**Self-driving dry floor sweeper for building sites**

**Who and why**
- We sell to contractors and site-cleaning hire firms. Their crews sweep bare concrete floors by hand every night, in dust.
- The machine must work alone, among people.

**Work**
- Sweeps 820 mm wide at up to 0.5 m/s.
- Takes dust and stones up to 50 mm, and leaves no visible dust cloud.
- Carries 40 kg of rubble, and empties itself into site containers with rims up to 450 mm high.
- Crosses 10 mm steps, and stops before open floor edges.

**Size and handling**
- Passes 950 mm openings; at most 1,200 mm long and 1,500 mm high, ready to sweep.
- At most 340 kg empty.
- Craned between floors, fully loaded, on a two-leg sling.

**Power**
- 4 h of work at 900 W average; recharged within 2 h.
- Our charging station gives 58 V DC at 50 A. Its contacts will be made to suit.
- Everything on board stays below 60 V DC.

**Environment and safety**
- IP54; concrete dust and splashes.
- Emergency stop within reach; stops when it touches somebody.

**Upkeep**
- Parts that wear or clog are changed on site with hand tools.

**Business**
- 150 a year.
- Works cost at most €15,000 each; at most €10,000 for all special tooling.
- We are a general machine builder with metalworking, plastics, coating, electronics and assembly shops. Outside suppliers cast, forge, mould, extrude, press and machine for us, and sell standard drives and controls.

**Design reasoning**

**What the load cases are**

Empty, the machine weighs up to 340 kg; full, 380 kg. I estimate the empty centre of mass at 237 mm ahead of the rear axle. With the caster's contact 545 ahead and the load about 150 behind, the rear wheels carry (340 × 308 + 40 × 695) / 545 = 243 kg, or 1,190 N each. The hard cases are a 10 mm step, a floor edge at 0.5 m/s, a full hopper held out behind, and the crane.

**Sweep the stones, suck only the dust**

Suction alone loses. A 50 mm piece of concrete floats at about 54 m/s. A slot of 484 × 60 mm at that speed passes 1.57 m³/s, and its dynamic pressure of 1.75 kPa means 2.7 kW, three times the power allowed.

So two 320 mm disc brushes push rubble inward, and a roller of 250 × 484 throws it. At 500 rpm its tips run at 6.5 m/s, enough for 2.2 m of free height; the chute's mouth ends below 0.6 m. The front flap's lip and strip stand 61 mm above the floor, and the flap is slit into 55 mm panels, so a stone lifts only one or two. A 500 m³/h fan draws air through a filter above the chute: 0.139 m³/s × 900 Pa is 125 W, from a 250 W motor.

**Rubble goes over the axle, then out over a rim**

The chute climbs at 44° over the drives into a rear hopper. Brimful it holds 27 L, which is 40 kg at 1.5 kg/L.

A fixed hopper with a bottom outlet would have to stand 423 mm higher to clear a 450 rim by 50. The sensor on top would then reach 1,721 mm, over the limit. Instead, two arms swing the hopper out by 45°, and a linkage tips it. Leaning back by 20°, its foot passes 549 mm above the floor. At full tip its front wall pours at 50°. The caster stays down: the machine's estimated 323 kg × 237 mm = 77 kg m hold it there, and the full hopper held out takes off about 37.

The hopper's 55 kg, at up to 870 mm while it tips, need 470 N m, and the arms perhaps 80 more. Two 3 kN actuators on a lever of at least 208 mm give over 1,240. If the hopper jams, the arm plates see up to about 110 MPa at the actuator's pin: 499 N m on two 48 × 6 sections of S355. A stuck load about 100 mm from the tip axis needs 54 N m; the tip actuators give 80 at their worst lever. The swing actuators only push, so the arms swing shut by weight alone and can be lifted off by hand.

**Three wheels and two geared servos**

Three wheels stay down on rough concrete without suspension. The rear wheels steer by their speeds, and the caster follows.

The front edge sensors lean forward by 25°. They see the floor 216 mm ahead of the trailing caster's contact, and 136 ahead of it just after reversing. If sensing takes 0.1 s, 86 mm remain at the least: 1.5 m/s² on 380 kg is 550 N, or 36 N m a wheel. A rear wheel on a 10 mm step needs 1,190 N × 50 mm = 60 N m. A 400 W servo through 50:1 gives 50 N m steadily and 120 at peak. It stands upright, as lying fore or aft it would run into the roller's tunnel or the hopper.

Each axle runs in two 6206 bearings in a C45 housing that reaches into the wheel. The tyre's middle lies only 7 mm outside the outer bearing's, which therefore carries 1.4 kN, or 3.3 with 600 N sideways at the tyre's foot. The reducer's hollow shaft floats on its key, so only these bearings locate the axle.

**Brushes that ride on their weight**

Holding brushes at a set height would need correction as they wear. Their actuators therefore only lift, and slots in the rod ends leave the brushes free.

| Axis | Needed, estimated | Given |
|---|---|---|
| Roller | 90 N × 0.5 × 0.125 m = 6 N m | 9 |
| Side brush | 33 N × 0.5 × 0.16 m = 3 N m | 7 |
| Roller lift | 17 N m | 180 |
| Side brush lift | 5 N m | 21 |

The roller's motor rides on its arm, so the belt keeps its length.

**Plate, tube and no big tools**

The €10,000 for tooling settles the process. Even at €2,000 a mould, thermoforming the eleven cover shapes would take €22,000. The covers are therefore 1.5 mm DC01, laser-cut, with rolled corners or folded flanges, and powder-coated. This asks for flat panels and single curves.

The frame is laser-cut plate, mostly 6 mm, and sawn 40 × 40 × 3 tube, welded in a jig. The side plates are S355 and most of the rest S235. Welding pulls a frame, so the long lift and swing shafts run in self-aligning bearings. The hopper is 2 mm folded sheet. Shafts, hubs and housings are turned, mostly from C45. Sensor recesses are printed in ASA, light covers are cut or turned from acrylic, and skirts and gaskets are cut from sheet.

For the crane, two M16 eyes stand on bosses through the top rails. They are rated at 500 kg on a two-leg sling within 45° of plumb, against 380.

**Bought parts and wiring**

Motors, reducers, actuators, caster, brushes, fan, filter, sensors and most controls are catalogue units; the controller board and the ring lights' boards are our own. The battery holds 51.2 V × 80 Ah = 4.1 kWh.

The electronics sit in a gasketed cabinet under the hood, whose back sheds heat into the fan's exhaust. The ring lights' boards lie outside it, where splashes can reach them behind the face. They are therefore bedded in neutral silicone on their lenses, and more of it covers their backs with the plugs in. Split entry frames take nearly all cables with their plugs on. The leads of the wheel and side brush motors run down outside the side plates, hopper leads follow the left arm, and free loops cross the joints. The stop button and six contact edges open two contactors, which cuts the drives and closes the wheel brakes.

**Building it and getting back in**

1. Weld and coat the frame.
2. Fit the roller's right arm and drive, wheels, caster and side brushes.
3. Hang the hopper and its linkage.
4. Put in the cabinet and battery.
5. Add door, nose, hood and roof.
6. Put in the roller brush, then close the side covers.
7. Fit the filter, fan and rear housing, and last the front contact edge.

Step 6 is also the brush change. The left lower cover comes off by three screws; then the idler arm, hatch and left hub come out, and the belt stays. For the filter, the rear housing slides off after four screws, and four hand knobs free the lid.

**Check against the brief**

- Swept width 820: to be tested. The bristle tips span 822, but at the widest they reach the floor only once the brushes settle and the bristles bend.
- 0.5 m/s: met, at 36 rpm of the wheels, or 1,820 of the servos' 3,000.
- 50 mm stones and dust cloud: to be tested. Ahead of the roller the tunnel leaves only about 25 mm, so the bristles must give by as much again, or the tunnel be widened.
- 40 kg: missed with 27 L, and to be tested with the larger hopper. Arms and actuators carry it, but the rubble must heap right up to the sloping mouth, at 1.5 kg/L. Loose rubble lies at about 35°, not the mouth's 44°, which leaves some 2.2 L empty. With a tenth in hand, the hopper must grow to 26.7 × 1.1 + 2.2, or about 32 L. The length limit leaves room behind, but 5 L take about 20 mm of depth. The hopper's upper rear corner clears the rear housing by 27 mm as it tips, and would then clear it by about 2. The caster also loses some load. The hopper's shape, its swing and the wheel loads have to be worked out together.
- 450 mm rim: met, 549 under the hopper once it is swung out. It must open first and then back up, at 0.05 m/s.
- 10 mm steps: to be tested. Peak torque suffices by calculation, but the tyres need a friction of over 0.4 on a dusty edge.
- Floor edges: to be tested; the margin rests on the 0.1 s. Just after reversing, the caster's contact lies only 32 mm behind the front sensors, and the 0.1 s alone takes 50. Looking straight down, they would see the edge too late. Leaning, they see the floor 104 mm further ahead: 136 − 50 leaves 86 mm to brake in.
- Size: met, 837 wide and 1,041 long over the brushes, 1,298 high, against 950, 1,200 and 1,500.
- 340 kg: to be weighed; I estimate 323.
- Crane: met by the eyes' rating; the top rails and the bosses' welds are still to be worked out. It hangs about 2° nose down when full and 6° when empty, and the rings must lie in the sling's plane.
- 4 h: met at 900 W only with a new battery, 3.6 of 3.9 kWh, as work ends at 5% charge. Once about 8% of its capacity is gone it falls short: the pack must grow, or the buyer say how long it has to last. The 900 W is to be tested: the brush motors may average only about half of their rated current.
- 2 h charge: 80 Ah / 50 A = 1.6 h; the taper is to be tested.
- Below 60 V: met on charge, at 58 V. What the wheels feed back when they brake on a full battery is to be tested; above 60 V, a brake resistor must be added.
- IP54: missed by the machine as a whole, as most of the covers have no seals. To be tested on the cabinet, the ring lights and bought units. A question to the buyer: is IP54 on every electrical unit enough, under covers that stay open to the floor?
- Emergency stop: met from the sides and rear, on the roof at most about 350 mm in. From the front it lies 870 behind the brushes' edge, so the nose needs a second button, which isn't in the model yet. Stop on contact: missed at the hopper's sloping seam, and to be tested everywhere. Stopping from 0.5 m/s within the front edge's 15 mm would take 8.3 m/s², more than the tyres can hold. A deeper edge or a lower speed near people has to be worked out.
- Upkeep with hand tools: met for brushes and filter. The tyres are pressed on, so a worn one is changed with its whole wheel. Skirts, flaps and wipers are screwed on, but reaching them on site is to be tried.
- 150 a year: suits cutting, folding and turning.
- €15,000 and €10,000: not costed; the parts and the welding jig must be priced before release. Flat-cut covers, a welded frame and catalogue drives serve them.

The weak spot is the hopper. It has no guard, and its arms swing shut with an estimated 110 to 180 N. Sensors and contact edges watch its bay, but the sloping seam above has no edge. At the seam's upper end the tip actuators press with about 4 kN × 61 mm / 199 mm = 1.2 kN, and lock. An edge must run all along it and lean the hopper back before the power is cut; its room beside the rubber wipers has to be worked out. Both eye rings also graze the lidar's lowest beam, which the computer masks there.

The model that follows still has the 27 L hopper and the seam without an edge. Both hold up its release, and so do the second stop button, the sums still open above and the buyer's answers on IP54 and battery life.

design.py (build123d, millimetres) builds the pieces and their assembly, and ends with product, the parts list, where each made piece names the folder of its shop programs. Its other words: bodies: what moves as one, the first standing still; joins: how the copies of a body hold; joints: a tree, each at 0 in the pose drawn; stops: copies that meet at the end of a range; loops: pins that close a linkage; couples: gears, screws, belts and cables; rolls: how it runs on the floor; cables: drawn only; order: each copy with the way it comes from, and how far; show: about six seconds of the product at work; along: threaded on before the wire is fixed; yearly: how many are made in a year; spec: the ratings, loads, sizes and flows of such a product; drives: what moves each axis; tools: tool points with their payload. Part 1 of 6:

FILE: design.py
"""Autonomous dry sweeper for building sites.

The robot's frame: y = 0 on the rear axle, the face looks to -y, +x is its left (s = 1) and -x its right (s = -1).
Pairs of numbers on a side view are (y, z). Large covers and plates are drawn in that frame, small pieces about their own axis.
"""
import math
from functools import cache

from build123d import *


LEFT, RIGHT = SIDES = (1, -1)
CLEAR = {3: 3.4, 4: 4.5, 5: 5.5, 6: 6.6, 8: 9, 10: 11, 12: 13, 16: 17.5}  # clearance holes by thread
CLINCH = {4: (5.4, 7.9, 2), 5: (6.4, 8.7, 2), 6: (8.7, 11, 4)}  # clinch nuts by thread: hole, outside, height
PLAY = 0.05  # off a shaft that runs in a bush or eye


def tan(angle):
    return math.tan(math.radians(angle))


def polar(r, angle, centre=(0, 0)):
    return centre[0] + r * math.cos(math.radians(angle)), centre[1] + r * math.sin(math.radians(angle))


def heading(a, b):
    return math.degrees(math.atan2(b[1] - a[1], b[0] - a[0]))


def ring(pcd, count, start=45, centre=(0, 0)):
    return [polar(pcd / 2, start + k * 360 / count, centre) for k in range(count)]


def grid(us, vs):
    return [(u, v) for u in us for v in vs]


def turned_about(point, centre, angle):
    return polar(math.dist(centre, point), heading(centre, point) + angle, centre)


# ---------------------------------------------------------------- covers
HALF, FACE_Y, CORNER_R, SEAM_Y = 340, -676, 75, -592
SKIN, GAP, MITRE_GAP, RETURN = 1.5, 0.5, 1.2, 14  # each edge stands GAP back from its seam; RETURN is the covers' flange
FACE_TOP, BROW_Z, FACE_FOOT, APRON_FOOT = 965, 843, 308, 210
SEAM_RISE, APRON_FALL = 30, 26  # the seams climb, and the apron's edge falls, round the corners
HOOD_SLOPE, HOOD_DEPTH, CROWN_DEPTH, HOOD_SEAM_Y, PEAK_Y = 28, 102, 82, -388, -351
MITRE = (90 - HOOD_SLOPE) / 2
BACK_Y, BACK_TOP, BACK_FOOT, BACK_R = 127, 812, 478, 55
FOOT_Z, FOOT_FRONT, FOOT_REAR = 68, -468, -261
LIGHT_FRONT, LIGHT_REAR, LIGHT_LOW, LIGHT_HIGH, LIGHT_SKEW = -332, -18, 515, 534, 32
DOOR_X, DOOR_Y, DOOR_LOW, DOOR_HIGH, DOOR_R, DOOR_SEAM = 300, -366, 365, 578, 12, 2.5  # the seam at the hinge lets the skin swing past the face
HANDLE_Y, HANDLE_Z, HANDLE_W, HANDLE_H, LATCH_Z = -419, 470, 28, 110, 505
GRILLE, GRILLE_D = (-510, 832), 72
BUMPER_Z, BUMPER_H, BUMPER_T, BUMPER_END, BUMPER_INSET = 250, 24, 15, -95, 18  # its screws stand so far from its ends
EYE_X, EYE_Z, EYE_D, EYE_PUPIL, LENS_D, LENS_DEPTH, LENS_PCD = 155, 725, 116, 92, 136, 11, 127
POCKET_W, POCKET_H, POCKET_DEPTH, CAMERA_RISE, CAMERA_PITCH, CAMERA_DIP = 104, 74, 38, 24, 45, 25
CAMERA_SCREWS = grid((-CAMERA_PITCH / 2, CAMERA_PITCH / 2), (0,))
CAMERA_SEAT = Location((0, CAMERA_RISE, 6 - POCKET_DEPTH), (CAMERA_DIP, 0, 0))  # in the pocket: the camera sees the floor from 0.55 m ahead
WINDOW_X, WINDOW_Z, WINDOW_W, WINDOW_H, WINDOW_DEPTH, FINDER_PITCH = 185, 910, 74, 36, 12, 72
BUTTON_Z, BUTTON_D, LOCK_D, LOCK_UP = 862, 16, 19, 44
SONAR_XS, SONAR_Z, SONAR_TURN, SONAR_PITCH, SONAR_CUT, SADDLE_T = (-174, 0, 174), 286, 36, 50, (41, 21), 3.5
TAPPING_PILOT = 2.3
UPPER_SCREWS = [(-326, 865), (-326, 672)]
LIGHT_SCREWS = [(-305, 563), (-31, 563)]
LOWER_SCREWS = [(-414, 117), (BUMPER_END - BUMPER_INSET, BUMPER_Z)]
APRON_SCREW = (SEAM_Y + BUMPER_INSET, BUMPER_Z)
STIFFENER, STIFFENER_RAIL_Z, STIFFENER_YS, STIFFENER_POST_L = (15, 30, 1.5, 2), 596, (-572, -300, 95), 200  # tube behind the upper covers: depth, width, wall, radius
TONGUES, TONGUE_DROP = {LEFT: [(60, LIGHT_HIGH)], RIGHT: [(60, LIGHT_HIGH), (-500, LIGHT_LOW)]}, 14  # the lower covers hook behind the upper ones
PILLARS = UPPER_SCREWS + LIGHT_SCREWS + LOWER_SCREWS


def hood_z(y, depth=0):
    """Height of the hood's top, or of a line so far under it."""
    return FACE_TOP + (y - FACE_Y) * tan(HOOD_SLOPE) - depth / math.cos(math.radians(HOOD_SLOPE))


def seam_z(y, z, angle):
    """Height of a seam that leaves the flat of the face at z."""
    return z + (y - FACE_Y) * tan(angle)


def back_z(y):
    """Height of the long edge that falls from the peak to the back of the side covers."""
    return hood_z(PEAK_Y) - (y - PEAK_Y) * tan(BACK_SLOPE)


BACK_SLOPE = -heading((PEAK_Y, hood_z(PEAK_Y)), (BACK_Y, BACK_TOP))
CROWN_END = PEAK_Y + (hood_z(PEAK_Y) - hood_z(PEAK_Y, CROWN_DEPTH + 2 * GAP)) / (tan(HOOD_SLOPE) + tan(BACK_SLOPE))
HOOD_PLANE = Plane((0, FACE_Y, FACE_TOP), x_dir=(1, 0, 0), z_dir=(0, *polar(1, 90 + HOOD_SLOPE)))  # its y runs up the slope

# ---------------------------------------------------------------- rear housing and roof
REAR_Y, REAR_R, REAR_FOOT, ROOF_Z, ROOF_T, ROOF_BREAK, ROOF_SLOPE = 250, 18, 600, 1134, 4, 145, 33
VENTS, VENT_L, VENT_W = grid((-120, 0, 120), (968, 996, 1024)), 86, 9
HOUSING_STUDS, HOUSING_SCREWS = [(-286, 940), (-176, 722)], [(205, 722), (205, 625)]
MAST_Y, MAST_D, MAST_H, MAST_BORE, MAST_FOOT, MAST_PCD = -182, 60, 88, 30, 72, 48
LIDAR_D, LIDAR_H, LIDAR_PCD = 103, 72, 84
LIFT_EYE_Y, ANTENNA_X, LAMP_Y, STOP_Y, PANEL_HOLE = -172, 148, -24, 100, 22
LIFT_EYE_D, LIFT_EYE_BORE, LIFT_EYE_H, LIFT_EYE_COLLAR = 63, 35, 62, 35  # DIN 580 M16
LIFT_EYE_THREAD, LIFT_EYE_SHANK = 16, 27
ANTENNA_D, ANTENNA_BOOT, BOOT_Z = 78, 14, 5  # each antenna's lead leaves by a boot at its back, and lies on the roof
ROOF_GROMMET, ROOF_GROMMET_D, TWIN_PITCH = (-54, MAST_Y), 16, 6  # both leads go in beside the mast
ROOF_SCREW_YS, RELEASE_X = (-280, -40, 120), 150  # the release switch stands beside the stop button

# ---------------------------------------------------------------- welded frame
PLATE, TUBE, TUBE_WALL, TUBE_R, INNER = 6, 40, 3, 4, 250  # INNER: half the width between the side plates
OUTER, POST_X = INNER + PLATE, INNER - TUBE / 2
FRONT_POST_Y, MID_POST_Y, REAR_POST_Y, RAIL_Z = -630, -326, 120, 860
DECK_Z, SILL_Z, SKIRT_SILL_Z, WALL_TOP, WALL_FRONT, WALL_REAR = 372, 46, 30, 740, -372, 232
BULKHEAD_Y = MID_POST_Y - TUBE / 2
FACE_BRACKET_ZS, BROW_BRACKET_Z, FACE_SCREW_X, FACE_TAB_Y = (430, 620, 815), 862, 280, FRONT_POST_Y - TUBE / 2 + TUBE_R
APRON_BRACKET_Y, APRON_BRACKET_ZS = -545, (250, 288)
DROP_XS, DROP_INSET, REAR_DROP_XS, REAR_DROP_Z = (-60, 60), 17, (-150, 150), 100  # sensors that look down for a floor's edge
DROP_LEAN = 25  # of the front ones: they see the floor 136 ahead of the caster's contact just after reversing, when it lies furthest forward
# Two more in each tyre's track, behind the lower cover: place, and lean from the plumb line. They see the floor 370 ahead of the axle and 300 behind it
TRACK_X, TRACK_SENSORS, DROP_L = 314, (((-150, 340), -33), ((-20, 385), 40)), 34
RIB_X, SEAT_Z, SEAT_T, EYE_BOSS_D, SCREW_BOSS_D, APRON_RIB_Z = 70, 200, 10, 25, 12, 226
CROWN_BRACKET_X = 110
CABLE_HOLE, CABLE_HOLE_D, DECK_NOTCH = (-85, 200), 36, -92
FRONT_EDGE_LEAD, SIDE_EDGE_LEAD, LEAD_HOLE, CAMERA_PLUG = -139, -275, 8, 37

# ---------------------------------------------------------------- running gear
TYRE_D, TYRE_W, RIM_D, RIM_WALL, WHEEL_X, DISC_T = 262, 70, 198, 5, 346, 8
AXLE = (0, TYRE_D / 2)
DISC_X, DISC_HOLE, DISC_PCD, BOLT_PCD, PILOT_D = 334, 26, 124, 50, 20
WHEEL_BEARING, BEARING_XS, BEARING_FLOAT = (30, 62, 16), (255, 296), 0.1  # 6206 C3; the spacer is longer than the housing's land by the float
CIRCLIP_GROOVE, CIRCLIP_T = (28.6, 1.6), 1.5  # DIN 471 for a shaft of 30
HOUSING_PCD, HOUSING_SPIGOT, HOUSING_FLANGE, SEAL = 94, 72, 10, (38, 62, 7)
SPIGOT_SHORT = 1  # spigots and pilots end so far short, so that their screws clamp the side plate
REDUCER, REDUCER_TOP, REDUCER_BORE, REDUCER_RATIO = 90, 60, 25, 50
SERVO, SERVO_L, SERVO_PCD, SERVO_SOCKETS = 60, 128, 70, (12, 75)  # 60 frame, pilot 50, shaft 14
SWIVEL_Y, TRAIL, CASTER_D, CASTER_W = -585, 40, 160, 50
CASTER_BOLTS = grid((-52.5, 52.5), (-40, 40))  # plate 135 x 110

# ---------------------------------------------------------------- roller, chute and skirts
ROLLER_D, ROLLER_L, CORE_D, CORE_BORE, ROLLER_BEARING = 250, 484, 90, 78, (20, 47, 14)  # 6204
ROLLER, LIFT_PIVOT = (-270, ROLLER_D / 2), (-455, 195)
# At work the actuator is run out to the drop, and the roller rides on the floor by its weight of 90 N. It sinks by 40 as it wears, which is half of its bristles' length
ROLLER_DROP, ROLLER_LIFT = -13, 17
ARM_WAY, ARM_L, ARM_W, ARM_FLAT = heading(LIFT_PIVOT, ROLLER), math.dist(LIFT_PIVOT, ROLLER), 56, 37  # the arms end in a flat, which clears the skirts at the drop
# The left arm's joint, along and across the arm from its pivot: it lies high, out of the shadow of the side brush's pivot
LEVER_L, LEVER_SCREW, LEVER_DOWELS, LEVER_DOWEL_D, TONGUE_L = 62, (48, 11), [(47, -11), (37, 31)], 8, 110
ROLLER_HUB_X, CORE_PLAY, ROLLER_SEAL, ROLLER_SEAL_X, ROLLER_SPACER = 216, 1.5, (28, 47, 7), 244, (25, 2)
HATCH, HATCH_R, HATCH_GAP, HATCH_TAB, HATCH_TAB_T, HATCH_TAB_WAYS = (ROLLER[0], 130), 130, 1, (116, 152), 4, (28, 100, 197)
ROLLER_MOTOR, MOTOR_FRAME, MOTOR_PCD = (-450, 301), 80, 90
ROLLER_STUD, ROLLER_ANCHOR, ROLLER_ENDS, LUG = (-185, 175), (-225, 600), (-295, 265), (8, 6, 18)
ARM_X, ARM_T, ROLLER_SPIGOT, ROLLER_FLANGE, ROLLER_PCD = 258.5, 8, 57, 80, 68
SHAFT_D, HUB_D, HUB_FLANGE, HUB_PCD, BUSH_D, BUSH_L, LIFT_SHAFT_X = 30, 44, 70, 57, 34, 26, 281
PIVOT_BEARING, PIVOT_SPIGOT, PIVOT_FLANGE, PIVOT_PCD = (SHAFT_D, 47, 22), 57, 82, 70  # GE 30, self-aligning by 6 degrees
BELT_PITCH, BELT_W, BELT_X, TEETH = 5, 15, 279, (24, 72)  # HTD 750-5M-15
BELT_WAY, GUARD_XS, GUARD_RS, GUARD_BACK_T = heading(ROLLER, ROLLER_MOTOR), (267, 298.5), (30, 65), 3
GUARD_PILLARS = [polar(-run, BELT_WAY, ROLLER_MOTOR) for run in (75, 150)]
CHUTE_T, CHUTE_SLOPE, MOUTH = 2, 44, (246, 595)
TUNNEL, TUNNEL_R, TUNNEL_REAR, TUNNEL_LEAN, LIP_Z, THROW_SLOPE, TRAY_Y = (ROLLER[0], 160), 138, -128, 21, 60, 34, 92  # TUNNEL: the middle of the roof's bend
MOUTH_HALF, MOUTH_FROM, MOUTH_TO = 225, 84, 212
SKIRT_T, SKIRT_Z, STRIP_T, STRIP_W, SKIRT_XS, FLAP_Z = 4, 56, 2, 16, (-220, -110, 0, 110, 220), LIP_Z + 14
SKIRT_DIP, SKIRT_DIP_HALF = 18, 80  # a side skirt's top edge dips under the roller's arm
SKIRT_SCREWS = grid((-110, 110), (0,)) + grid((-45, 45), (-SKIRT_DIP,))  # about the roller's middle, at SKIRT_Z
# The front flap trails from a lip that is folded back under the tunnel's front wall. It is the ramp up which the roller throws, and the floor backs its edge
FOLD_Z, FLAP_RAKE, FLAP_LIP, FLAP_SCREW, FLAP_CLEAR, PANEL_W, PANEL_SLIT = 88, 40, 32, 20, 1, 55, 2
TUNNEL_FOOT = polar(TUNNEL_R, 180 - TUNNEL_LEAN, TUNNEL)
FOLD = (TUNNEL_FOOT[0] - (TUNNEL_FOOT[1] - FOLD_Z) * tan(TUNNEL_LEAN), FOLD_Z)
FLAP_SEAT = Plane((0, *polar(FLAP_SCREW, FLAP_RAKE - 90, FOLD)), x_dir=(1, 0, 0), z_dir=(0, *polar(1, FLAP_RAKE + 180))).offset(CHUTE_T)  # the lip's outside; its y runs up


def mouth_z(y, below=0):
    """Height of the chute floor's underside, or of a plane so far under it."""
    return MOUTH[1] + (y - MOUTH[0]) * tan(CHUTE_SLOPE) - below / math.cos(math.radians(CHUTE_SLOPE))


def mouth_plane(below):
    """Parallel to the chute floor, so far under the middle of the mouth; its y runs up the slope."""
    middle = (MOUTH_FROM + MOUTH_TO) / 2
    return Plane((0, middle, mouth_z(middle)), x_dir=(1, 0, 0), z_dir=(0, *polar(1, 90 + CHUTE_SLOPE))).offset(-below)


def mouth_v(y, below):
    """How far up the slope from the middle of the mouth a point lies that is so far under the chute floor."""
    return (y - (MOUTH_FROM + MOUTH_TO) / 2 - below * math.sin(math.radians(CHUTE_SLOPE))) / math.cos(math.radians(CHUTE_SLOPE))


MOUTH_L = (MOUTH_TO - MOUTH_FROM) / math.cos(math.radians(CHUTE_SLOPE))

# ---------------------------------------------------------------- side brushes
BRUSH_D, BRUSH_HUB, BRUSH_DROP, BRUSH_X, BRUSH_PITCH, BRUSH_CANT = 320, 110, 109, 264, 4, 3
BRUSH_PIVOT, BRUSH_REACH, BRUSH_SEAT, BRUSH_LEG_X = (-478, 135), 138, -3, 301
BRUSH_DIP, BRUSH_LIFT = -4, 20  # at work the actuator is run out to the dip, and the brush rides on the floor by its weight of 33 N
BRUSH_LEVER, BRUSH_ANCHOR, BRUSH_JACK_X = (-24, 82), (-312, 330), 319  # the lever is in the arm's own frame
GEARHEAD, GEARHEAD_PCD = 60, 70
BRUSH_STUD = polar(math.hypot(*BRUSH_LEVER), heading((0, 0), BRUSH_LEVER) + BRUSH_PITCH, BRUSH_PIVOT)

# ---------------------------------------------------------------- hopper and its linkage
HOPPER_HALF, HOPPER_FRONT, HOPPER_REAR, HOPPER_FOOT, HOPPER_R, HOPPER_T = 252, 78, 245, 77, 20, 2
PAD_T, PAD_W = 6, 60  # a pad on each side wall carries the trunnion and the link stud
PAD_X = HOPPER_HALF + PAD_T
SEAL_GAP, RIM_LAND, LINER_Y, HOPPER_GROMMETS = 11, 16, 198, ((213, 345), (213, 290))
POUR_V = mouth_v(HOPPER_FRONT + HOPPER_T, SEAL_GAP + HOPPER_T)  # the rim opens flush with the front wall
WIPER_H, WIPER_BACK, WIPER_SCREW, WIPER_X, WIPER_VS = 13, 3, 8.5, 243, (POUR_V - RIM_LAND / 2, MOUTH_L / 2 + 16)  # the lips' lines
WIPER_ROOT, WIPER_TIP = 1.5, 1  # a thin lip, which folds under the empty hopper's weight
WIPER_LS, WIPER_SCREWS = (2 * WIPER_X, WIPER_VS[1] - WIPER_VS[0]), ((-210, -70, 70, 210), (-70, 70))  # across, and along the sides
WIPER_HOLES = (grid(WIPER_SCREWS[0], (WIPER_VS[0] + WIPER_SCREW, WIPER_VS[1] - WIPER_SCREW))
               + grid((WIPER_SCREW - WIPER_X, WIPER_X - WIPER_SCREW), [sum(WIPER_VS) / 2 + v for v in WIPER_SCREWS[1]]))
BUFFER, HOPPER_STOP_Z, HOPPER_STOP_X, HOPPER_SWITCH_X, BAY_SONAR_X = (40, 20), 220, 210, 155, 100
BUFFER_THREAD, BUFFER_STUD = 8, 23
HOPPER_STOP_Y, BAY_Y = HOPPER_FRONT - BUFFER[1], HOPPER_FRONT - 10  # the side plates end at BAY_Y
BAY_EDGE, BAY_EDGE_X = (15, 18, 344), 241  # safety edges that face the hopper, 8 proud of the side plates: width, height, length
RECESS_X, RECESS_W, RECESS_TOP, CONTACT_ZS = -86, 90, 355, (105, 330)
REAR_SONAR_XS, REAR_SONAR_Z, REAR_BUMPER_Z, REAR_BUMPER_HALF = (-190, 0, 190), 108, 375, 230
REAR_BUMPER_SCREWS = grid((BUMPER_INSET - REAR_BUMPER_HALF, REAR_BUMPER_HALF - BUMPER_INSET), (REAR_BUMPER_Z,))
SKID, SKID_SCREWS, LINER_TOP = (233, 76), grid((216,), (104, 122)), 392
TIP_PIVOT, CRANK, LINK_L, LINK_RISE, ARM_LEAN = (163, 373), 63, 130, 39, 9.5
SWING_PIVOT, ELBOW_L, BAR_UP, SWING_REACH = (-250, 1015), 413, 42, 230
SWING_ANCHOR, TIP_ANCHOR, SWING_RANGE, TIP_RANGE = (-120, 510), (20, 730), 45, (-20, 95)  # the front wall pours at 50 degrees
SWING_CLEAR = 15  # the hopper leans back over this much of the swing, which lifts its rim off the wipers
BOOM_X, BOOM_GAP, BOOM_W, WEB_T, PIN_D, TRUNNION_D = 276, 22, 48, 4, 12, 16
BOOM_OUT, JACK_X = BOOM_X + 2 * PLATE + BOOM_GAP, BOOM_X + PLATE + BOOM_GAP / 2
LINK_X, CLEVIS_DEPTH = JACK_X - PLATE / 2, 17  # the link lies in the fork of the tip actuator's rod, so that it is pushed in its own plane
BAR_XS = (BOOM_X - PLATE - 1, BOOM_OUT + 1)
LINK_PIN = (TIP_PIVOT[0], TIP_PIVOT[1] - CRANK)
KNUCKLE = polar(LINK_L, 180 - LINK_RISE, LINK_PIN)
BAR_PIVOT = polar(BAR_UP, 90 + ARM_LEAN, TIP_PIVOT)
ELBOW = polar(ELBOW_L, 90 + ARM_LEAN, TIP_PIVOT)
SWING_PIN = polar(SWING_REACH, heading(SWING_PIVOT, ELBOW), SWING_PIVOT)

# Screw actuators: tube, motor, rod, pin, width of the eyes, length of the tube, length of the motor, travel left to draw in, the two pins
JACKS = {
    "swing": (42, 48, 19, PIN_D, 20, 335, 135, 2, SWING_ANCHOR, SWING_PIN),
    "tip": (32, 38, 18, PIN_D, 20, 280, 110, 24, TIP_ANCHOR, KNUCKLE),
    "roller": (32, 38, 18, PIN_D, 20, 250, 110, 81, ROLLER_ANCHOR, ROLLER_STUD),
    "brush": (22, 26, 12, 8, 14, 170, 85, 30, BRUSH_ANCHOR, BRUSH_STUD),
}
FLOATS = {"roller": 80, "brush": 15}  # slots in the rod ends: these actuators only lift
END_PLAY, SPIGOT, PILLAR_D = 0.3, 10, 16  # studs and pillars stand on a spigot in the plate that they are welded to
END_WASHERS = {10: (40, 5), 8: (26, 4), 6: (24, 3)}  # by thread: outside, thickness
CLIPS = {8: (6, 12, 0.7), 12: (9, 18.5, 1.1)}  # DIN 6799 by pin: groove, outside, thickness
KEYS = {14: (5, 5, 3), 15: (5, 5, 3), 19: (6, 6, 3.5), 20: (6, 6, 3.5), 25: (8, 7, 4), 30: (8, 7, 4)}  # DIN 6885 by shaft: width, height, depth

# ---------------------------------------------------------------- dust unit
SHELF_Z, SHELF_T, SHELF_FRONT, FILTER_Y, FILTER, FILTER_RIM, GASKET_T, GASKET_GAP = 700, 3, -107, 65, (400, 250, 90), 24, 6, 4
FILTER_WINDOW = (FILTER[0] - 2 * FILTER_RIM, FILTER[1] - 2 * FILTER_RIM)
FILTER_Z = SHELF_Z + SHELF_T + GASKET_GAP
LID_Z, LID_H, LID_T = FILTER_Z + FILTER[2] + GASKET_GAP, 75, 2
KNOBS = grid((-150, 150), (-147, 147))
FAN, FAN_INLET, FAN_H, FAN_R, LID = (-30, 0), 130, 90, 100, (194, 109, 160)  # LID: half sizes of the box, and of its feet
FAN_SCREWS, FAN_PLUG, LID_PLUG = [polar(FAN_R + 12, angle) for angle in (40, 155, 320)], 76, (-12, 45)
SHAKER_X, SHAKER_SCREWS, BAR_SCREWS, SHAKER_PLUG = 110, grid((-25, 25), (-32, 32)), grid((-181, 181), (-30, 30)), (172, -60)
SHAKER_BAR_T, FILL_SENSOR = 5, (213, 185)
COIL_R, COIL_PITCH, COIL_TURNS = 14, 8, 8.25  # the shaker's coiled lead, 730 long: it follows the lid until that is off and the plug can be reached

# ---------------------------------------------------------------- hinges of hood and door
HINGE_X, HINGE_BACK, HINGE_DOWN, HOOD_OPEN = 195, 27, 16, 55
HOOD_HINGE = polar(HINGE_DOWN, HOOD_SLOPE - 90, polar(HINGE_BACK, HOOD_SLOPE, (HOOD_SEAM_Y, hood_z(HOOD_SEAM_Y))))
HOOD_RAIL_UP, HOOD_RAIL_L, HOOD_RIB = 80, 520, 21  # a tube across the hood, so far up its slope; the hinge arms and the stay's lug run on under it as ribs
RIB_WAIST_AT, RIB_WAIST = -120, 13  # a hinge arm is shallower over the cabinet's lid
STAY_FOOT, STAY_HEAD, STAY_X = (-470, RAIL_Z), (-440, 1064), 262
HOOD_SEAL_T, LEDGE_DOWN, CROWN_SCREW_Z, STAY_EYE = 5, 5.2, ROOF_Z - TUBE + 14, 10
LEDGE_W, LEDGE_MIDDLE, BUFFER_X, BUFFER_HOLE = 260, 13, 120, 6
DOOR_HINGE, DOOR_LUG_ZS, DOOR_OPEN, DOOR_NECK = (276, -661), (392, 538), 90, 116
DOOR_PLAY = 1  # along its pins: the lugs and the hinge arms are placed by welding
DOOR_STOP = polar(20, DOOR_NECK - DOOR_OPEN - math.degrees(math.asin(8 / 20)), DOOR_HINGE)

# ---------------------------------------------------------------- electrics
BATTERY, BATTERY_Y, BATTERY_SCREWS = (450, 215, 190), -492, grid((238,), (-70, 70))  # screws about the battery's middle
BATTERY_PLAY, BATTERY_SKID, BATTERY_DRAW, BATTERY_STOP_X, SILL_X = 2.5, 5, 300, 205, 330  # drawn to its stop, the pack's middle is still over the sill
# The panel is the back of a closed cabinet. The units' 95 W leave through it, into the fan's exhaust behind, and through the walls: 20 K over the room
CABINET_HALF, CABINET_LOW, CABINET_HIGH, CABINET_DEPTH, CABINET_T, PANEL_T = 201, 576, 1052, 112, 2, 4
PANEL_Y = BULKHEAD_Y + TUBE_R - PANEL_T
PANEL_SCREWS, CABINET_PILLARS = (grid((-x, x), (CABINET_LOW + inset, CABINET_HIGH - inset)) for x, inset in ((188, -13), (150, 15)))
UNDER_DUCT, LOWER_DUCT, UPPER_DUCT, TOP_DUCT = 612, 738, 893, 1043  # heights between the rows of units
# Cables leave through split entry frames, which take them with their plugs on. Each frame: its wall, its middle (depth, z; in the panel x, z), its ways from the top row down
BACK, WAY, ENTRY_T, DRIVE_WAYS = 0, 20, 15, ("encoder", "servo", "brush")
ENTRIES = {
    "Left low entry": (LEFT, (51, 616), [("", "bay edge", "rear edge"), ("plus", "minus", "edge")]),
    "Right low entry": (RIGHT, (51, 616), [("", "", ""), ("bay edge", "edge", "front edge")]),
    "Left drive entry": (LEFT, (51, LOWER_DUCT), [("", "", "battery bus"), DRIVE_WAYS]),
    "Right drive entry": (RIGHT, (51, LOWER_DUCT), [("", "", ""), DRIVE_WAYS]),
    "Left top entry": (LEFT, (71, 964), [("", "rings"), ("swing", "front sonars"), ("tip", "button"), ("rear sonars", "frame sensors"), ("strip", ""), ("hopper switch", "brush lift")]),
    "Right top entry": (RIGHT, (71, 964), [("", "tip"), ("", "swing"), ("", "strip"), ("", "brush lift"), ("speaker", "roller lift"), ("finders", "camera")]),
    "Roof entry": (BACK, (-65, UPPER_DUCT), [("stop", "release", "lidar", "right antenna", "left antenna")]),
    "Filter entry": (BACK, (80, UPPER_DUCT), [("", "shaker", "fan", "fill", "lamp")]),
}
LEAD_D = {"roller": 10, "servo": 9, "plus": 7, "minus": 7, "brush": 6, "lidar": 6, "fan": 6, "swing": 5, "tip": 5, "release": 5, "encoder": 4, "brush lift": 4, "roller lift": 4,
          "shaker": 4, "stop": 4, "camera": 4, "front sonars": 4, "rear sonars": 4}  # the others are 3
ROLLER_GLAND, GLAND_D = (DECK_NOTCH, 602), 16  # this lead ends in ferrules
# Units on the panel: width, height, depth, and the (x, z) of each copy. Each has two ears, EAR beyond its ends
EAR, EAR_T, SOCKET_H, ISOLATOR_NECK = 7, 2.5, 2, 30
UNITS = {
    "Computer": (140, 110, 62, [(-105, 970)]),
    "Router": (28, 90, 66, [(-8, 970)]),
    "Servo drive": (44, 110, 95, [(173, 815), (-173, 815)]),
    "Brush drive": (32, 110, 76, [(125, 815), (-125, 815)]),
    "Power drive": (36, 110, 86, [(-80, 815), (80, 815)]),
    "Actuator converter": (52, 110, 48, [(-28, 815)]),
    "Logic converter": (44, 110, 40, [(28, 815)]),
    "Isolator": (48, 60, 44, [(160, 675)]),
    "Fuse holder": (26, 70, 30, [(110, 675)]),
    "Contactor": (46, 56, 62, [(62, 675), (6, 675)]),
    "Inertial unit": (24, 40, 18, [(-186, 675)]),
}
DIN_RAIL, DIN_L, DIN_H = (-96, 675), 152, 7.5
BOARD, BOARD_SIZE, BOARD_RISE, BOARD_T = (100, 968), (160, 110), 12 - PANEL_T, 1.6
BOARD_HOLES = grid((-75, 0, 75), (-50, 50))
BOARD_PLUGS = {"supply": (-71, 0), "bus": (60, 18), "sensors": (60, 1), "lamps": (72, 11), "inputs": (72, -17)}
ACTUATOR_PLUGS = dict(zip(("right swing", "right tip", "left tip", "left swing", "right brush", "shaker", "roller", "left brush"), ((x, y) for y in (46, -46) for x in (-54, -21, 21, 54))))
RING_PLUG = (0, -20)
UNIT_SCREWS = [(x, z + k * (h / 2 + EAR)) for w, h, d, places in UNITS.values() for x, z in places for k in (-1, 1)]
DIN_SCREWS = [(DIN_RAIL[0] + k * (DIN_L / 2 - 7), DIN_RAIL[1]) for k in (-1, 1)]


def entry_ways(name):
    """Each cable's place about the middle of its frame."""
    rows = ENTRIES[name][2]
    return {lead: (WAY * (i - (len(row) - 1) / 2), WAY * ((len(rows) - 1) / 2 - j)) for j, row in enumerate(rows) for i, lead in enumerate(row) if lead}


def entry_sizes(name):
    """A frame's cut-out, its outline, and its two screws at the ends of its longer side."""
    rows = ENTRIES[name][2]
    w, h = WAY * len(rows[0]), WAY * len(rows)
    return (w - 2, h - 2), (w + 36, h + 16) if w > h else (w + 16, h + 36), [(k * (w + WAY) / 2, 0) if w > h else (0, k * (h + WAY) / 2) for k in SIDES]


def entries(wall):
    """The frames in one wall: name, middle, cut-out and screws."""
    return [(name, (u, z), entry_sizes(name)[0], [(u + du, z + dz) for du, dz in entry_sizes(name)[2]]) for name, (own, (u, z), rows) in ENTRIES.items() if own == wall]


WAYS = {(wall, lead): (u + du, z + dz) for name, (wall, (u, z), rows) in ENTRIES.items() for lead, (du, dz) in entry_ways(name).items()} | {(BACK, "roller"): ROLLER_GLAND}


# ================================================================ features
ADD, CUT, KEEP = Mode.ADD, Mode.SUBTRACT, Mode.INTERSECT


def side(x):
    """Sketch plane (y, z), facing +x."""
    return Plane.YZ.offset(x)


def front(y):
    """Sketch plane (x, z), facing -y."""
    return Plane.XZ.offset(-y)


def level(z):
    """Sketch plane (x, y), facing up."""
    return Plane.XY.offset(z)


def contour(points, closed=True):
    """Lines through corners (u, v); a corner (u, v, r) is rounded."""
    corners = []
    for k, (u, v, *r) in enumerate(points):
        here = Vector(u, v)
        if r and r[0]:
            a, b = ((Vector(*p[:2]) - here).normalized() for p in (points[k - 1], points[(k + 1) % len(points)]))
            half = math.radians(a.get_angle(b)) / 2
            run = r[0] / math.tan(half)
            corners.append((here + a * run, here + (a + b).normalized() * (r[0] / math.sin(half) - r[0]), here + b * run))
        else:
            corners.append((here,))
    edges = []
    for k, corner in enumerate(corners):
        if len(corner) == 3:
            edges.append(Edge.make_three_point_arc(*corner))
        following = corners[(k + 1) % len(corners)][0]
        if (closed or k + 1 < len(corners)) and (following - corner[-1]).length > 1e-6:
            edges.append(Edge.make_line(corner[-1], following))
    return edges


def oblong(w, h, r=0, centre=(0, 0)):
    return [(centre[0] + i * w / 2, centre[1] + j * h / 2, r) for i, j in ((-1, -1), (1, -1), (1, 1), (-1, 1))]


def span(u0, u1, v0, v1, r=0):
    return [(u0, v0, r), (u1, v0, r), (u1, v1, r), (u0, v1, r)]


def slot(a, b, w):
    """Round-ended bar from centre a to centre b."""
    way, r = heading(a, b), w / 2
    return [(*polar(r * math.sqrt(2), way + turn, end), r) for end, turn in ((a, 135), (a, 225), (b, -45), (b, 45))]


def sector(r0, r1, a0, a1, centre=(0, 0)):
    """Part of a ring, from angle a0 to a1."""
    middle, grow = (a0 + a1) / 2, 1 / math.cos(math.radians(a1 - a0) / 2)
    return [polar(r1, a0, centre), (*polar(r1 * grow, middle, centre), r1), polar(r1, a1, centre),
            polar(r0, a1, centre), (*polar(r0 * grow, middle, centre), r0), polar(r0, a0, centre)]


def arc_slot(r, a0, a1, w, centre):
    """Round-ended slot along an arc, from angle a0 to a1."""
    ways = (a0 - 90, None, a1 + 90, a1 + 90, None, a0 - 90)
    return [corner if way is None else (*polar(w / 2, way, corner), w / 2) for corner, way in zip(sector(r - w / 2, r + w / 2, a0, a1, centre), ways)]


def bent(points, t, r):
    """Section of a sheet that lies to the left of the line through points; r, or a point's third number, is the inner radius."""
    near, far = [], []
    for k, (u, v, *own) in enumerate(points):
        before = heading(*points[max(k - 1, 0):][:2])
        after = heading(*points[k:k + 2]) if k + 1 < len(points) else before
        turn, inner = (after - before + 180) % 360 - 180, own[0] if own else r
        radii = (0, 0) if k in (0, len(points) - 1) else (inner + t, inner) if turn > 0 else (inner, inner + t)
        near.append((u, v, radii[0]))
        far.append((*polar(t / math.cos(math.radians(turn / 2)), before + turn / 2 + 90, (u, v)), radii[1]))
    return near + far[::-1]


def pad(plane, outline, depth, mode=ADD, at=((0, 0),)):
    """Sketch an outline at each place, and extrude it."""
    with BuildSketch(plane) as sketch:
        with Locations(*at):
            add(Face(Wire(contour(outline))))
    extrude(sketch.sketch, amount=depth, dir=plane.z_dir, mode=mode)


def boss(plane, d, depth, at=((0, 0),), mode=ADD):
    """Sketch a circle at each place, and extrude it."""
    with BuildSketch(plane) as sketch:
        with Locations(*at):
            Circle(d / 2)
    extrude(sketch.sketch, amount=depth, dir=plane.z_dir, mode=mode)


def holes(plane, d, depth, at=((0, 0),)):
    boss(plane, d, depth, at, CUT)


def spin(profile, mode=ADD, plane=Plane.XZ):
    """Revolve corners (diameter, z) about z; a corner (diameter, z, c) is chamfered."""
    corners, points = [Vector(p[0] / 2, p[1]) for p in profile], []
    for k, (here, p) in enumerate(zip(corners, profile)):
        cut = [here + (other - here).normalized() * p[2] for other in (corners[k - 1], corners[(k + 1) % len(corners)])] if len(p) > 2 else [here]
        points += [(q.X, q.Y) for q in cut]
    with BuildSketch(plane) as sketch:
        add(Face(Wire(contour(points))))
    revolve(sketch.sketch, Axis(plane.origin, plane.y_dir), mode=mode)


def hexagon(across_flats):
    return ring(across_flats / math.cos(math.pi / 6), 6, 0)


def flange(plane, a, b, length, t, r, relief=True):
    """Fold the edge a to b of a sheet (on the edge's left, t thick above the plane) down, to length outside."""
    way, zone = heading(a, b), r + t
    edge = Plane(plane.from_local_coords((*a, 0)), x_dir=plane.from_local_coords((*polar(1, way), 0)) - plane.origin, z_dir=plane.z_dir)
    run, notch = math.dist(a, b), t if relief else 0
    pad(edge, span(-notch, run + notch, -1, zone), t, CUT)
    if relief:
        pad(edge, span(-t, 0, 0, zone + t), t, CUT, [(0, 0), (run + t, 0)])
    section = Plane(edge.origin, x_dir=edge.y_dir, z_dir=edge.x_dir)
    pad(section, bent([(0, t - length), (0, t), (zone + t, t)][::-1], t, r), run)


def rolled(plane, section, length, trim, t, windows=()):
    """A sheet with rolled corners: its outer face is drawn from the section, trimmed to an outline in side view, and thickened inward."""
    with BuildPart() as keep:
        pad(side(-2 * HALF), trim, 4 * HALF)
        for window in windows:
            pad(*window, CUT)
    faces = [Face.extrude(plane.from_local_coords(edge), plane.z_dir * length) for edge in contour(section, closed=False)]
    shell = Shell([kept for face in faces if (part := face & keep.part) for kept in part.faces()])
    add(min((Solid.thicken(shell, way * t) for way in (1, -1)), key=lambda solid: solid.bounding_box().size.X))


def key_seat(d, z0, z1):
    """Closed keyway on the +x side of a shaft along z."""
    w, _, depth = KEYS[d]
    pad(side(d / 2 - depth), slot((0, z0 + w / 2), (0, z1 - w / 2), w), depth + 1, CUT)


def key_way(d, z0, z1):
    """Keyway on the +x side of a bore along z."""
    w, h, depth = KEYS[d]
    pad(level(z0), span(0, d / 2 + h - depth + 0.3, -w / 2, w / 2), z1 - z0, CUT)


def tapped_end(d, z, depth):
    """Tapped hole in the end of a round piece at z; depth is negative from the upper end. The drill goes on by 0.7 d."""
    way, core = math.copysign(1, depth), d - {3: 0.5, 4: 0.7, 5: 0.8, 6: 1, 8: 1.2, 10: 1.5, 12: 1.8}[d]
    end = z + depth + way * 0.7 * d
    spin([(0, z), (d, z), (d, z + depth), (core, z + depth), (core, end), (0, end + way * core / 2 / tan(59))], CUT)


# ================================================================ covers
NOSE = [(-HALF, SEAM_Y + 30), (-HALF, FACE_Y, CORNER_R), (HALF, FACE_Y, CORNER_R), (HALF, SEAM_Y + 30)]
CORNER = (HALF - CORNER_R, FACE_Y + CORNER_R)
AHEAD = FACE_Y - 5


def corner_plane(s):
    """Touches the apron's corner at its range sensor, facing out."""
    way = polar(1, SONAR_TURN - 90)
    x, y = polar(CORNER_R, SONAR_TURN - 90, CORNER)
    return Plane((s * x, y, SONAR_Z), x_dir=(-way[1], s * way[0], 0), z_dir=(s * way[0], way[1], 0))


def band(low, low_rise, high, high_rise):
    """Side view of a band of the nose between two seams."""
    back = SEAM_Y - GAP
    return [(AHEAD, seam_z(AHEAD, low, low_rise)), (back, seam_z(back, low, low_rise)), (back, seam_z(back, high, high_rise)), (AHEAD, seam_z(AHEAD, high, high_rise))]


def sonar_cut_outs(plane, at, t):
    pad(plane, oblong(*SONAR_CUT, 2), t, CUT, at)
    holes(plane, TAPPING_PILOT, t, [(x + k * SONAR_PITCH / 2, z) for x, z in at for k in (-1, 1)])


@cache
def make_face_panel():
    doorway = (front(SEAM_Y + 1), span(DOOR_X - DOOR_SEAM / 2, HALF + 1, DOOR_LOW - GAP, DOOR_HIGH + GAP), CORNER_R + 20)
    with BuildPart() as part:
        rolled(level(0), NOSE, FACE_TOP, band(FACE_FOOT + GAP, SEAM_RISE, BROW_Z - GAP, SEAM_RISE), SKIN, [doorway])
        holes(front(FACE_Y), EYE_D, -SKIN, grid((-EYE_X, EYE_X), (EYE_Z,)))
        pad(front(FACE_Y), oblong(POCKET_W, POCKET_H, 8, (0, EYE_Z)), -SKIN, CUT)
    return part.part


@cache
def make_brow():
    top, back, tip = FACE_TOP - MITRE_GAP, SEAM_Y - GAP, FACE_Y + HOOD_DEPTH - 1
    outline = band(BROW_Z + GAP, SEAM_RISE, top, -MITRE)
    outline[2:3] = [(back, hood_z(back, HOOD_DEPTH)), (tip, seam_z(tip, top, -MITRE))]
    with BuildPart() as part:
        rolled(level(0), NOSE, FACE_TOP + 10, outline, SKIN)
        pad(front(FACE_Y), oblong(WINDOW_W, WINDOW_H, 3), -SKIN, CUT, grid((-WINDOW_X, WINDOW_X), (WINDOW_Z,)))
        holes(front(FACE_Y), BUTTON_D + 0.3, -SKIN, [(0, BUTTON_Z)])
    return part.part


@cache
def make_apron():
    windows = [(corner_plane(s).offset(1), oblong(SONAR_CUT[0] + 2, SONAR_CUT[1]), -10) for s in SIDES]
    with BuildPart() as part:
        rolled(level(0), NOSE, FACE_TOP, band(APRON_FOOT, -APRON_FALL, FACE_FOOT - GAP, SEAM_RISE), SKIN, windows)
        sonar_cut_outs(front(FACE_Y), grid(SONAR_XS, (SONAR_Z,)), -SKIN)
        holes(front(FACE_Y), LEAD_HOLE, -SKIN, [(FRONT_EDGE_LEAD, BUMPER_Z)])  # under the bumper
    return part.part


def hood_sheet(outline):
    start = Plane(HOOD_PLANE.from_local_coords((0, -10, 0)), x_dir=(1, 0, 0), z_dir=HOOD_PLANE.y_dir)
    rolled(start, [(-HALF, HOOD_DEPTH + 10), (-HALF, 0, CORNER_R), (HALF, 0, CORNER_R), (HALF, HOOD_DEPTH + 10)], 500, outline, SKIN)


@cache
def make_hood():
    dy, dz = polar(MITRE_GAP, HOOD_SLOPE)
    tip, seam = FACE_Y + HOOD_DEPTH, HOOD_SEAM_Y - GAP
    with BuildPart() as part:
        hood_sheet([(AHEAD + dy, seam_z(AHEAD, FACE_TOP, -MITRE) + dz), (tip + dy, hood_z(tip + dy, HOOD_DEPTH)),
                    (seam, hood_z(seam, HOOD_DEPTH), DOOR_R), (seam, ROOF_Z + 20), (AHEAD + dy, ROOF_Z + 20)])
        holes(HOOD_PLANE, LOCK_D + 0.3, -SKIN, [(0, LOCK_UP)])
    return part.part


@cache
def make_crown():
    seam, end = HOOD_SEAM_Y + GAP, CROWN_END - 1
    with BuildPart() as part:
        hood_sheet([(seam, hood_z(seam, CROWN_DEPTH)), (end, hood_z(end, CROWN_DEPTH)), (seam, back_z(seam))])
    return part.part


COVER = side(HALF - SKIN)


def along(a, b, start, end):
    """The stretch of the line a to b that leaves start and end free."""
    return polar(start, heading(a, b), a), polar(end, heading(b, a), b)

def upper_cover(s):
    edge, seam, depth = SEAM_Y + GAP, HOOD_SEAM_Y + GAP, HOOD_DEPTH + 2 * GAP
    low, peak, back = LIGHT_LOW + GAP, (CROWN_END, back_z(CROWN_END)), (BACK_Y, BACK_TOP)
    door = [(edge, DOOR_HIGH + GAP), (DOOR_Y + GAP, DOOR_HIGH + GAP, DOOR_R), (DOOR_Y + GAP, low)]
    outline = (door if s == LEFT else [(edge, low)]) + [
        (LIGHT_FRONT, low), (LIGHT_FRONT + LIGHT_SKEW, LIGHT_HIGH + GAP), (BACK_Y, LIGHT_HIGH + GAP), (*back, BACK_R), peak,
        (seam, hood_z(seam, CROWN_DEPTH + 2 * GAP)), (seam, hood_z(seam, depth), DOOR_R), (edge, hood_z(edge, depth))]
    with BuildPart() as part:
        pad(COVER, outline, SKIN)
        flange(COVER, *along(back, peak, 35, 20), RETURN, SKIN, SKIN)
        flange(COVER, *along((BACK_Y, LIGHT_HIGH), back, 8, 35), RETURN, SKIN, SKIN)
        holes(COVER, CLEAR[6], SKIN, UPPER_SCREWS + LIGHT_SCREWS)
        if s == RIGHT:  # the speaker's grille
            holes(COVER, 2.5, SKIN, [p for k in range(6) for p in ring(GRILLE_D - 3 - 11 * k, 28 - 4 * k, 6 * k, GRILLE)])
            mirror(about=Plane.YZ, mode=Mode.REPLACE)
    return part.part


def lower_cover(s):
    edge, high, back = SEAM_Y + GAP, LIGHT_LOW - GAP, (BACK_Y, BACK_FOOT)
    toe, heel = (FOOT_FRONT, FOOT_Z), (FOOT_REAR, FOOT_Z)
    door = [(DOOR_Y + GAP, high), (DOOR_Y + GAP, DOOR_LOW - GAP, DOOR_R), (edge, DOOR_LOW - GAP)]
    outline = [(edge, seam_z(edge, APRON_FOOT, -APRON_FALL)), (*toe, 20), (*heel, 20), (*back, BACK_R), (BACK_Y, LIGHT_HIGH - GAP),
               (LIGHT_REAR, LIGHT_HIGH - GAP), (LIGHT_REAR - LIGHT_SKEW, high)] + (door if s == LEFT else [(edge, high)])
    with BuildPart() as part:
        pad(COVER, outline, SKIN)
        flange(COVER, *along(heel, back, 14, 28), RETURN, SKIN, SKIN)
        flange(COVER, *along(toe, heel, 14, 14), RETURN, SKIN, SKIN)
        holes(COVER, CLEAR[6], SKIN, LOWER_SCREWS + [APRON_SCREW])
        holes(COVER, LEAD_HOLE, SKIN, [(SIDE_EDGE_LEAD, BUMPER_Z)])  # under the bumper
        if s == RIGHT:
            mirror(about=Plane.YZ, mode=Mode.REPLACE)
    return part.part


def make_left_upper_cover():
    return upper_cover(LEFT)


def make_right_upper_cover():
    return upper_cover(RIGHT)


def make_left_lower_cover():
    return lower_cover(LEFT)


def make_right_lower_cover():
    return lower_cover(RIGHT)


def stiffener(length):
    depth, width, wall, r = STIFFENER
    with BuildPart() as part:
        pad(level(0), oblong(depth, width, r), length)
        pad(level(0), oblong(depth - 2 * wall, width - 2 * wall, r - wall), length, CUT)
    return part.part


@cache
def make_cover_rail():
    return stiffener(STIFFENER_YS[-1] - STIFFENER_YS[0] + STIFFENER[1])


@cache
def make_cover_post():
    return stiffener(STIFFENER_POST_L)


@cache
def make_cover_tongue():
    """Spot-welded inside a lower cover (x = 0); it slides up behind the upper one from the seam at z = 0."""
    with BuildPart() as part:
        pad(front(30), bent([(0, -24), (0, 3), polar(10, 102, (0, 3))], SKIN, SKIN), 60)
    return part.part


@cache
def make_door():
    back = DOOR_Y - GAP
    with BuildPart() as part:
        pad(COVER, [(SEAM_Y + GAP, DOOR_LOW + GAP), (back, DOOR_LOW + GAP, DOOR_R), (back, DOOR_HIGH - GAP, DOOR_R), (SEAM_Y + GAP, DOOR_HIGH - GAP)], SKIN)
        holes(COVER, LOCK_D + 0.3, SKIN, [(HANDLE_Y, LATCH_Z)])
        holes(COVER, 8.3, SKIN, [(HANDLE_Y, 2 * HANDLE_Z - LATCH_Z)])  # the handle's peg
    return part.part


@cache
def make_door_corner():
    start = polar(CORNER_R, math.degrees(math.asin((DOOR_X + DOOR_SEAM / 2 - CORNER[0]) / CORNER_R)) - 90, CORNER)
    with BuildPart() as part:
        pad(level(DOOR_LOW + GAP), sector(CORNER_R - SKIN, CORNER_R, heading(CORNER, start), 0, CORNER), DOOR_HIGH - DOOR_LOW - 2 * GAP)
        pad(COVER, span(CORNER[1], SEAM_Y - GAP, DOOR_LOW + GAP, DOOR_HIGH - GAP), SKIN)
    return part.part


@cache
def make_rear_housing():
    x, start, fall = OUTER + SKIN, MID_POST_Y + TUBE / 2, REAR_Y + 5
    (y, z), toe, room = SWING_PIVOT, 100, 31
    outline = [(start, 880), (-190, 700), (20, 590), (toe, mouth_z(toe) + 2), (REAR_Y - 2, REAR_FOOT), (fall, REAR_FOOT),
               (fall, ROOF_Z - 2 - (fall - ROOF_BREAK) * tan(ROOF_SLOPE)), (ROOF_BREAK - 3, ROOF_Z), (start, ROOF_Z),
               (start, z + room), (y + room, z + room, 5), (y + room, z - room, 5), (start, z - room)]  # the slot lets it slide off past the swing shaft and its bearings' screws
    with BuildPart() as part:
        rolled(level(400), [(x, start - 5), (x, REAR_Y, REAR_R), (-x, REAR_Y, REAR_R), (-x, start - 5)], ROOF_Z, outline, SKIN)
        pad(front(REAR_Y), oblong(VENT_L, VENT_W, VENT_W / 2), SKIN, CUT, VENTS)
        holes(side(-x), CLEAR[5], 2 * x, HOUSING_SCREWS)
        pad(side(-x), slot((0, 0), (-50, 0), SPIGOT + 0.8), 2 * x, CUT, HOUSING_STUDS)  # it slides off these to the rear, for the filter
    return part.part


ROOF_SCREWS = grid((-POST_X, POST_X), ROOF_SCREW_YS)


@cache
def make_roof():
    x, top = OUTER + SKIN, level(ROOF_Z)
    run = (REAR_Y - 2 - ROOF_BREAK) / math.cos(math.radians(ROOF_SLOPE))
    slope = Plane((0, ROOF_BREAK, ROOF_Z), x_dir=(1, 0, 0), z_dir=(0, *polar(1, 90 - ROOF_SLOPE)))
    with BuildPart() as part:
        pad(side(-x), bent([(PEAK_Y + 2, ROOF_Z), (ROOF_BREAK, ROOF_Z), polar(run, -ROOF_SLOPE, (ROOF_BREAK, ROOF_Z))], ROOF_T, ROOF_T), 2 * x)
        for s in SIDES:  # the sloping tail lies between the rear housing's sides
            pad(side(s * (OUTER - GAP)), span(ROOF_BREAK - 12, REAR_Y + 10, ROOF_Z - 100, ROOF_Z + 10), s * 5, CUT)
        fillet([e for e in part.edges().filter_by(Axis(slope.origin, slope.z_dir)) if e.center().Y > REAR_Y - 5], REAR_R - 2)
        holes(top, CLEAR[6], ROOF_T, ROOF_SCREWS)
        holes(top, CLEAR[LIFT_EYE_THREAD], ROOF_T, grid((-POST_X, POST_X), (LIFT_EYE_Y,)))
        holes(top, PANEL_HOLE + 0.3, ROOF_T, [(0, LAMP_Y), (0, STOP_Y), (RELEASE_X, STOP_Y), (-ANTENNA_X, MAST_Y), (ANTENNA_X, MAST_Y)])
        holes(top, MAST_BORE + 6.3, ROOF_T, [(0, MAST_Y)])
        holes(top, ROOF_GROMMET_D, ROOF_T, [ROOF_GROMMET])
        holes(top, CLEAR[5], ROOF_T, ring(MAST_PCD, 4, centre=(0, MAST_Y)))
    return part.part


@cache
def make_mast():
    with BuildPart() as part:
        spin([(MAST_BORE, -3, 0.5), (MAST_BORE + 6, -3, 0.5), (MAST_BORE + 6, 0), (MAST_FOOT, 0, 0.5), (MAST_FOOT, 4), (MAST_D, 4),
              (MAST_D, MAST_H - 10), (LIDAR_D, MAST_H - 10, 0.5), (LIDAR_D, MAST_H, 0.5), (MAST_BORE, MAST_H, 0.5)])
        holes(level(0), 5, 14, ring(MAST_PCD, 4))
        holes(level(MAST_H), CLEAR[4], -10, ring(LIDAR_PCD, 4, 0))
    return part.part


@cache
def make_ring_lens():
    """Opal lens of a ring light; z = 0 is the inside of the face, and the board closes its back."""
    proud = SKIN + 0.5
    with BuildPart() as part:
        spin([(0, 0), (EYE_PUPIL, 0), (EYE_PUPIL, proud), (EYE_D - 0.4, proud, 0.5), (EYE_D - 0.4, 0), (LENS_D, 0),
              (LENS_D, -LENS_DEPTH, 0.5), (EYE_D + 2, -LENS_DEPTH), (EYE_D + 2, -3), (0, -3)])
        holes(level(-LENS_DEPTH), 3, LENS_DEPTH, ring(LENS_PCD, 4))
    return part.part


@cache
def make_pupil():
    with BuildPart() as part:
        boss(level(0), EYE_PUPIL - 0.4, 2)
    return part.part


@cache
def make_camera_pocket():
    """z = 0 is the inside of the face."""
    w, h, floor = POCKET_W, POCKET_H, -POCKET_DEPTH
    with BuildPart() as part:
        for z, grow in ((0, 16), (-2, 16), (-8, 6)):
            with BuildSketch(level(z)):
                RectangleRounded(w + grow, h + grow, 8 + grow / 2)
        loft(ruled=True)
        pad(level(-8), oblong(w + 6, h + 6, 11), floor + 5)
        pad(level(0), oblong(w, h, 8), floor, CUT)
        seat, foot = Plane(CAMERA_SEAT), CAMERA_RISE - (CAMERA_SEAT.position.Z - floor + 1) / tan(CAMERA_DIP)
        pad(side(3 - w / 2), [(foot, floor - 1), (h / 2 + 1, floor - 1), (h / 2 + 1, floor - 1 + (h / 2 + 1 - foot) * tan(CAMERA_DIP))], w - 6)
        holes(seat, CLEAR[3], -3, CAMERA_SCREWS)
        holes(seat.offset(-3), 7, -12, CAMERA_SCREWS)
        holes(seat, 13, -15, [(CAMERA_PLUG, 0)])  # for the plug
    return part.part


@cache
def make_window_funnel():
    """Recess of a brow window; z = 0 is the inside of the brow."""
    with BuildPart() as part:
        pad(level(0), oblong(WINDOW_W + 12, WINDOW_H + 12, 6), -WINDOW_DEPTH)
        for z, less in ((0, 0), (1 - WINDOW_DEPTH, 1), (-WINDOW_DEPTH, 1)):
            with BuildSketch(level(z)):
                RectangleRounded(WINDOW_W - 26 * less, WINDOW_H - 18 * less, 3)
        loft(ruled=True, mode=CUT)
        holes(level(-WINDOW_DEPTH), TAPPING_PILOT, 8.2, grid((-FINDER_PITCH / 2, FINDER_PITCH / 2), (0,)))
    return part.part


@cache
def make_sonar_saddle():
    """Gives a range sensor a flat seat on the apron's corner."""
    with BuildPart() as part:
        pad(level(SADDLE_T), oblong(60, 28, 4), -SADDLE_T - 5)
        boss(Plane.XZ.offset(-20), 2 * CORNER_R, 40, [(0, -CORNER_R)], CUT)
        pad(level(SADDLE_T), oblong(*SONAR_CUT, 2), -12, CUT)
        holes(level(SADDLE_T), TAPPING_PILOT, -12, grid((-SONAR_PITCH / 2, SONAR_PITCH / 2), (0,)))
    return part.part


LIGHT_OUTLINE = [(LIGHT_FRONT + 2, LIGHT_LOW), (LIGHT_REAR - LIGHT_SKEW - 1, LIGHT_LOW), (LIGHT_REAR - 2, LIGHT_HIGH - GAP), (LIGHT_FRONT + LIGHT_SKEW + 1, LIGHT_HIGH - GAP)]
LIGHT_MIDDLE = ((LIGHT_FRONT + LIGHT_REAR) / 2, (LIGHT_LOW + LIGHT_HIGH) / 2)


@cache
def make_side_lens():
    with BuildPart() as part:
        pad(side(0), LIGHT_OUTLINE, 2)
    return part.part


@cache
def make_light_carrier():
    """Laps the seam of the side covers, and carries the light strip."""
    with BuildPart() as part:
        pad(side(0), span(LIGHT_FRONT - 10, LIGHT_REAR + 10, LIGHT_LOW - 24, LIGHT_SCREWS[0][1] + 12, 5), SKIN)
        pad(side(0), oblong(250, 10, 5, LIGHT_MIDDLE), SKIN, CUT)
        holes(side(0), CLEAR[6], SKIN, LIGHT_SCREWS)
    return part.part


@cache
def make_face_bracket():
    """Its foot lies on the inside of the face (y = 0). Its flange is screwed from behind, through the open side bay."""
    web, reach = INNER + 4, FACE_TAB_Y - FACE_Y - SKIN - 2
    with BuildPart() as part:
        pad(level(-15), bent([(web - 30, 0), (web, 0), (web, reach), (FACE_SCREW_X + 12, reach)], 2, 2), 30)
        holes(front(reach), CLINCH[6][0], -2, [(FACE_SCREW_X, 0)])
    return part.part


@cache
def make_face_tab():
    with BuildPart() as part:
        pad(front(0), span(INNER, FACE_SCREW_X + 12, -15, 15, 1), -PLATE)
        holes(front(0), CLEAR[6], -PLATE, [(FACE_SCREW_X, 0)])
    return part.part


@cache
def make_apron_bracket():
    """Its foot lies on the inside of the apron (y = 0). Its leg reaches back along the caster rib, to screws that are driven from the side."""
    x, reach, half = RIB_X + PLATE, APRON_BRACKET_Y - FACE_Y - SKIN, (APRON_BRACKET_ZS[1] - APRON_BRACKET_ZS[0]) / 2
    with BuildPart() as part:
        pad(level(-half - 12), bent([(x, reach + 14), (x, 0), (x + 30, 0)], 2, 2), 2 * half + 24)
        holes(side(x), CLEAR[6], 2, grid((reach,), (-half, half)))
    return part.part


@cache
def make_apron_tab():
    """Spot-welded inside the apron's end; the lower cover is screwed to it."""
    with BuildPart() as part:
        pad(side(0), span(CORNER[1] + 0.5, APRON_SCREW[0] + 12, BUMPER_Z - 30, BUMPER_Z + 30, 2), 3)
        holes(side(0), CLINCH[6][0], 3, [APRON_SCREW])
    return part.part


@cache
def make_apron_rib():
    """Takes a knock on the front bumper, and carries the front drop sensors. It slopes by their lean, and its front edge is bevelled to lie on the apron."""
    with BuildPart() as part:
        pad(side(-225), [(0, 0), (30, 0), (30, PLATE), (-PLATE * tan(DROP_LEAN), PLATE)], 450)
        holes(level(0), 12, PLATE, grid(DROP_XS, (DROP_INSET,)))
    return part.part


@cache
def make_crown_bracket():
    y, toe = BULKHEAD_Y, HOOD_SEAM_Y + 3
    with BuildPart() as part:
        pad(side(-15), bent([(y, ROOF_Z - TUBE + 4), (y, hood_z(y, SKIN)), (toe, hood_z(toe, SKIN))], 2, 5), 30)
        holes(front(y), CLINCH[4][0], 2, [(0, CROWN_SCREW_Z)])
    return part.part


@cache
def make_hood_ledge():
    """Spot-welded inside the brow: the hood shuts on its two buffers, which leaves the foam strip squeezed by 26%, and the lock's cam turns under it."""
    y = FACE_Y + SKIN
    corner = (y, hood_z(y, LEDGE_DOWN))
    with BuildPart() as part:
        pad(side(-LEDGE_W / 2), bent([polar(24, HOOD_SLOPE, corner), corner, (y, corner[1] - 24)], 2, 2), LEDGE_W)
        holes(HOOD_PLANE.offset(-LEDGE_DOWN), BUFFER_HOLE, -2, grid((-BUFFER_X, BUFFER_X), (LEDGE_MIDDLE + 2,)))
    return part.part


@cache
def make_hood_seal():
    with BuildPart() as part:
        pad(level(0), oblong(2 * BUFFER_X - 16, 12), HOOD_SEAL_T)
    return part.part


@cache
def make_hood_rail():
    """Stitch-welded under the hood, which it keeps from twisting under the gas spring on its one side."""
    return stiffener(HOOD_RAIL_L)
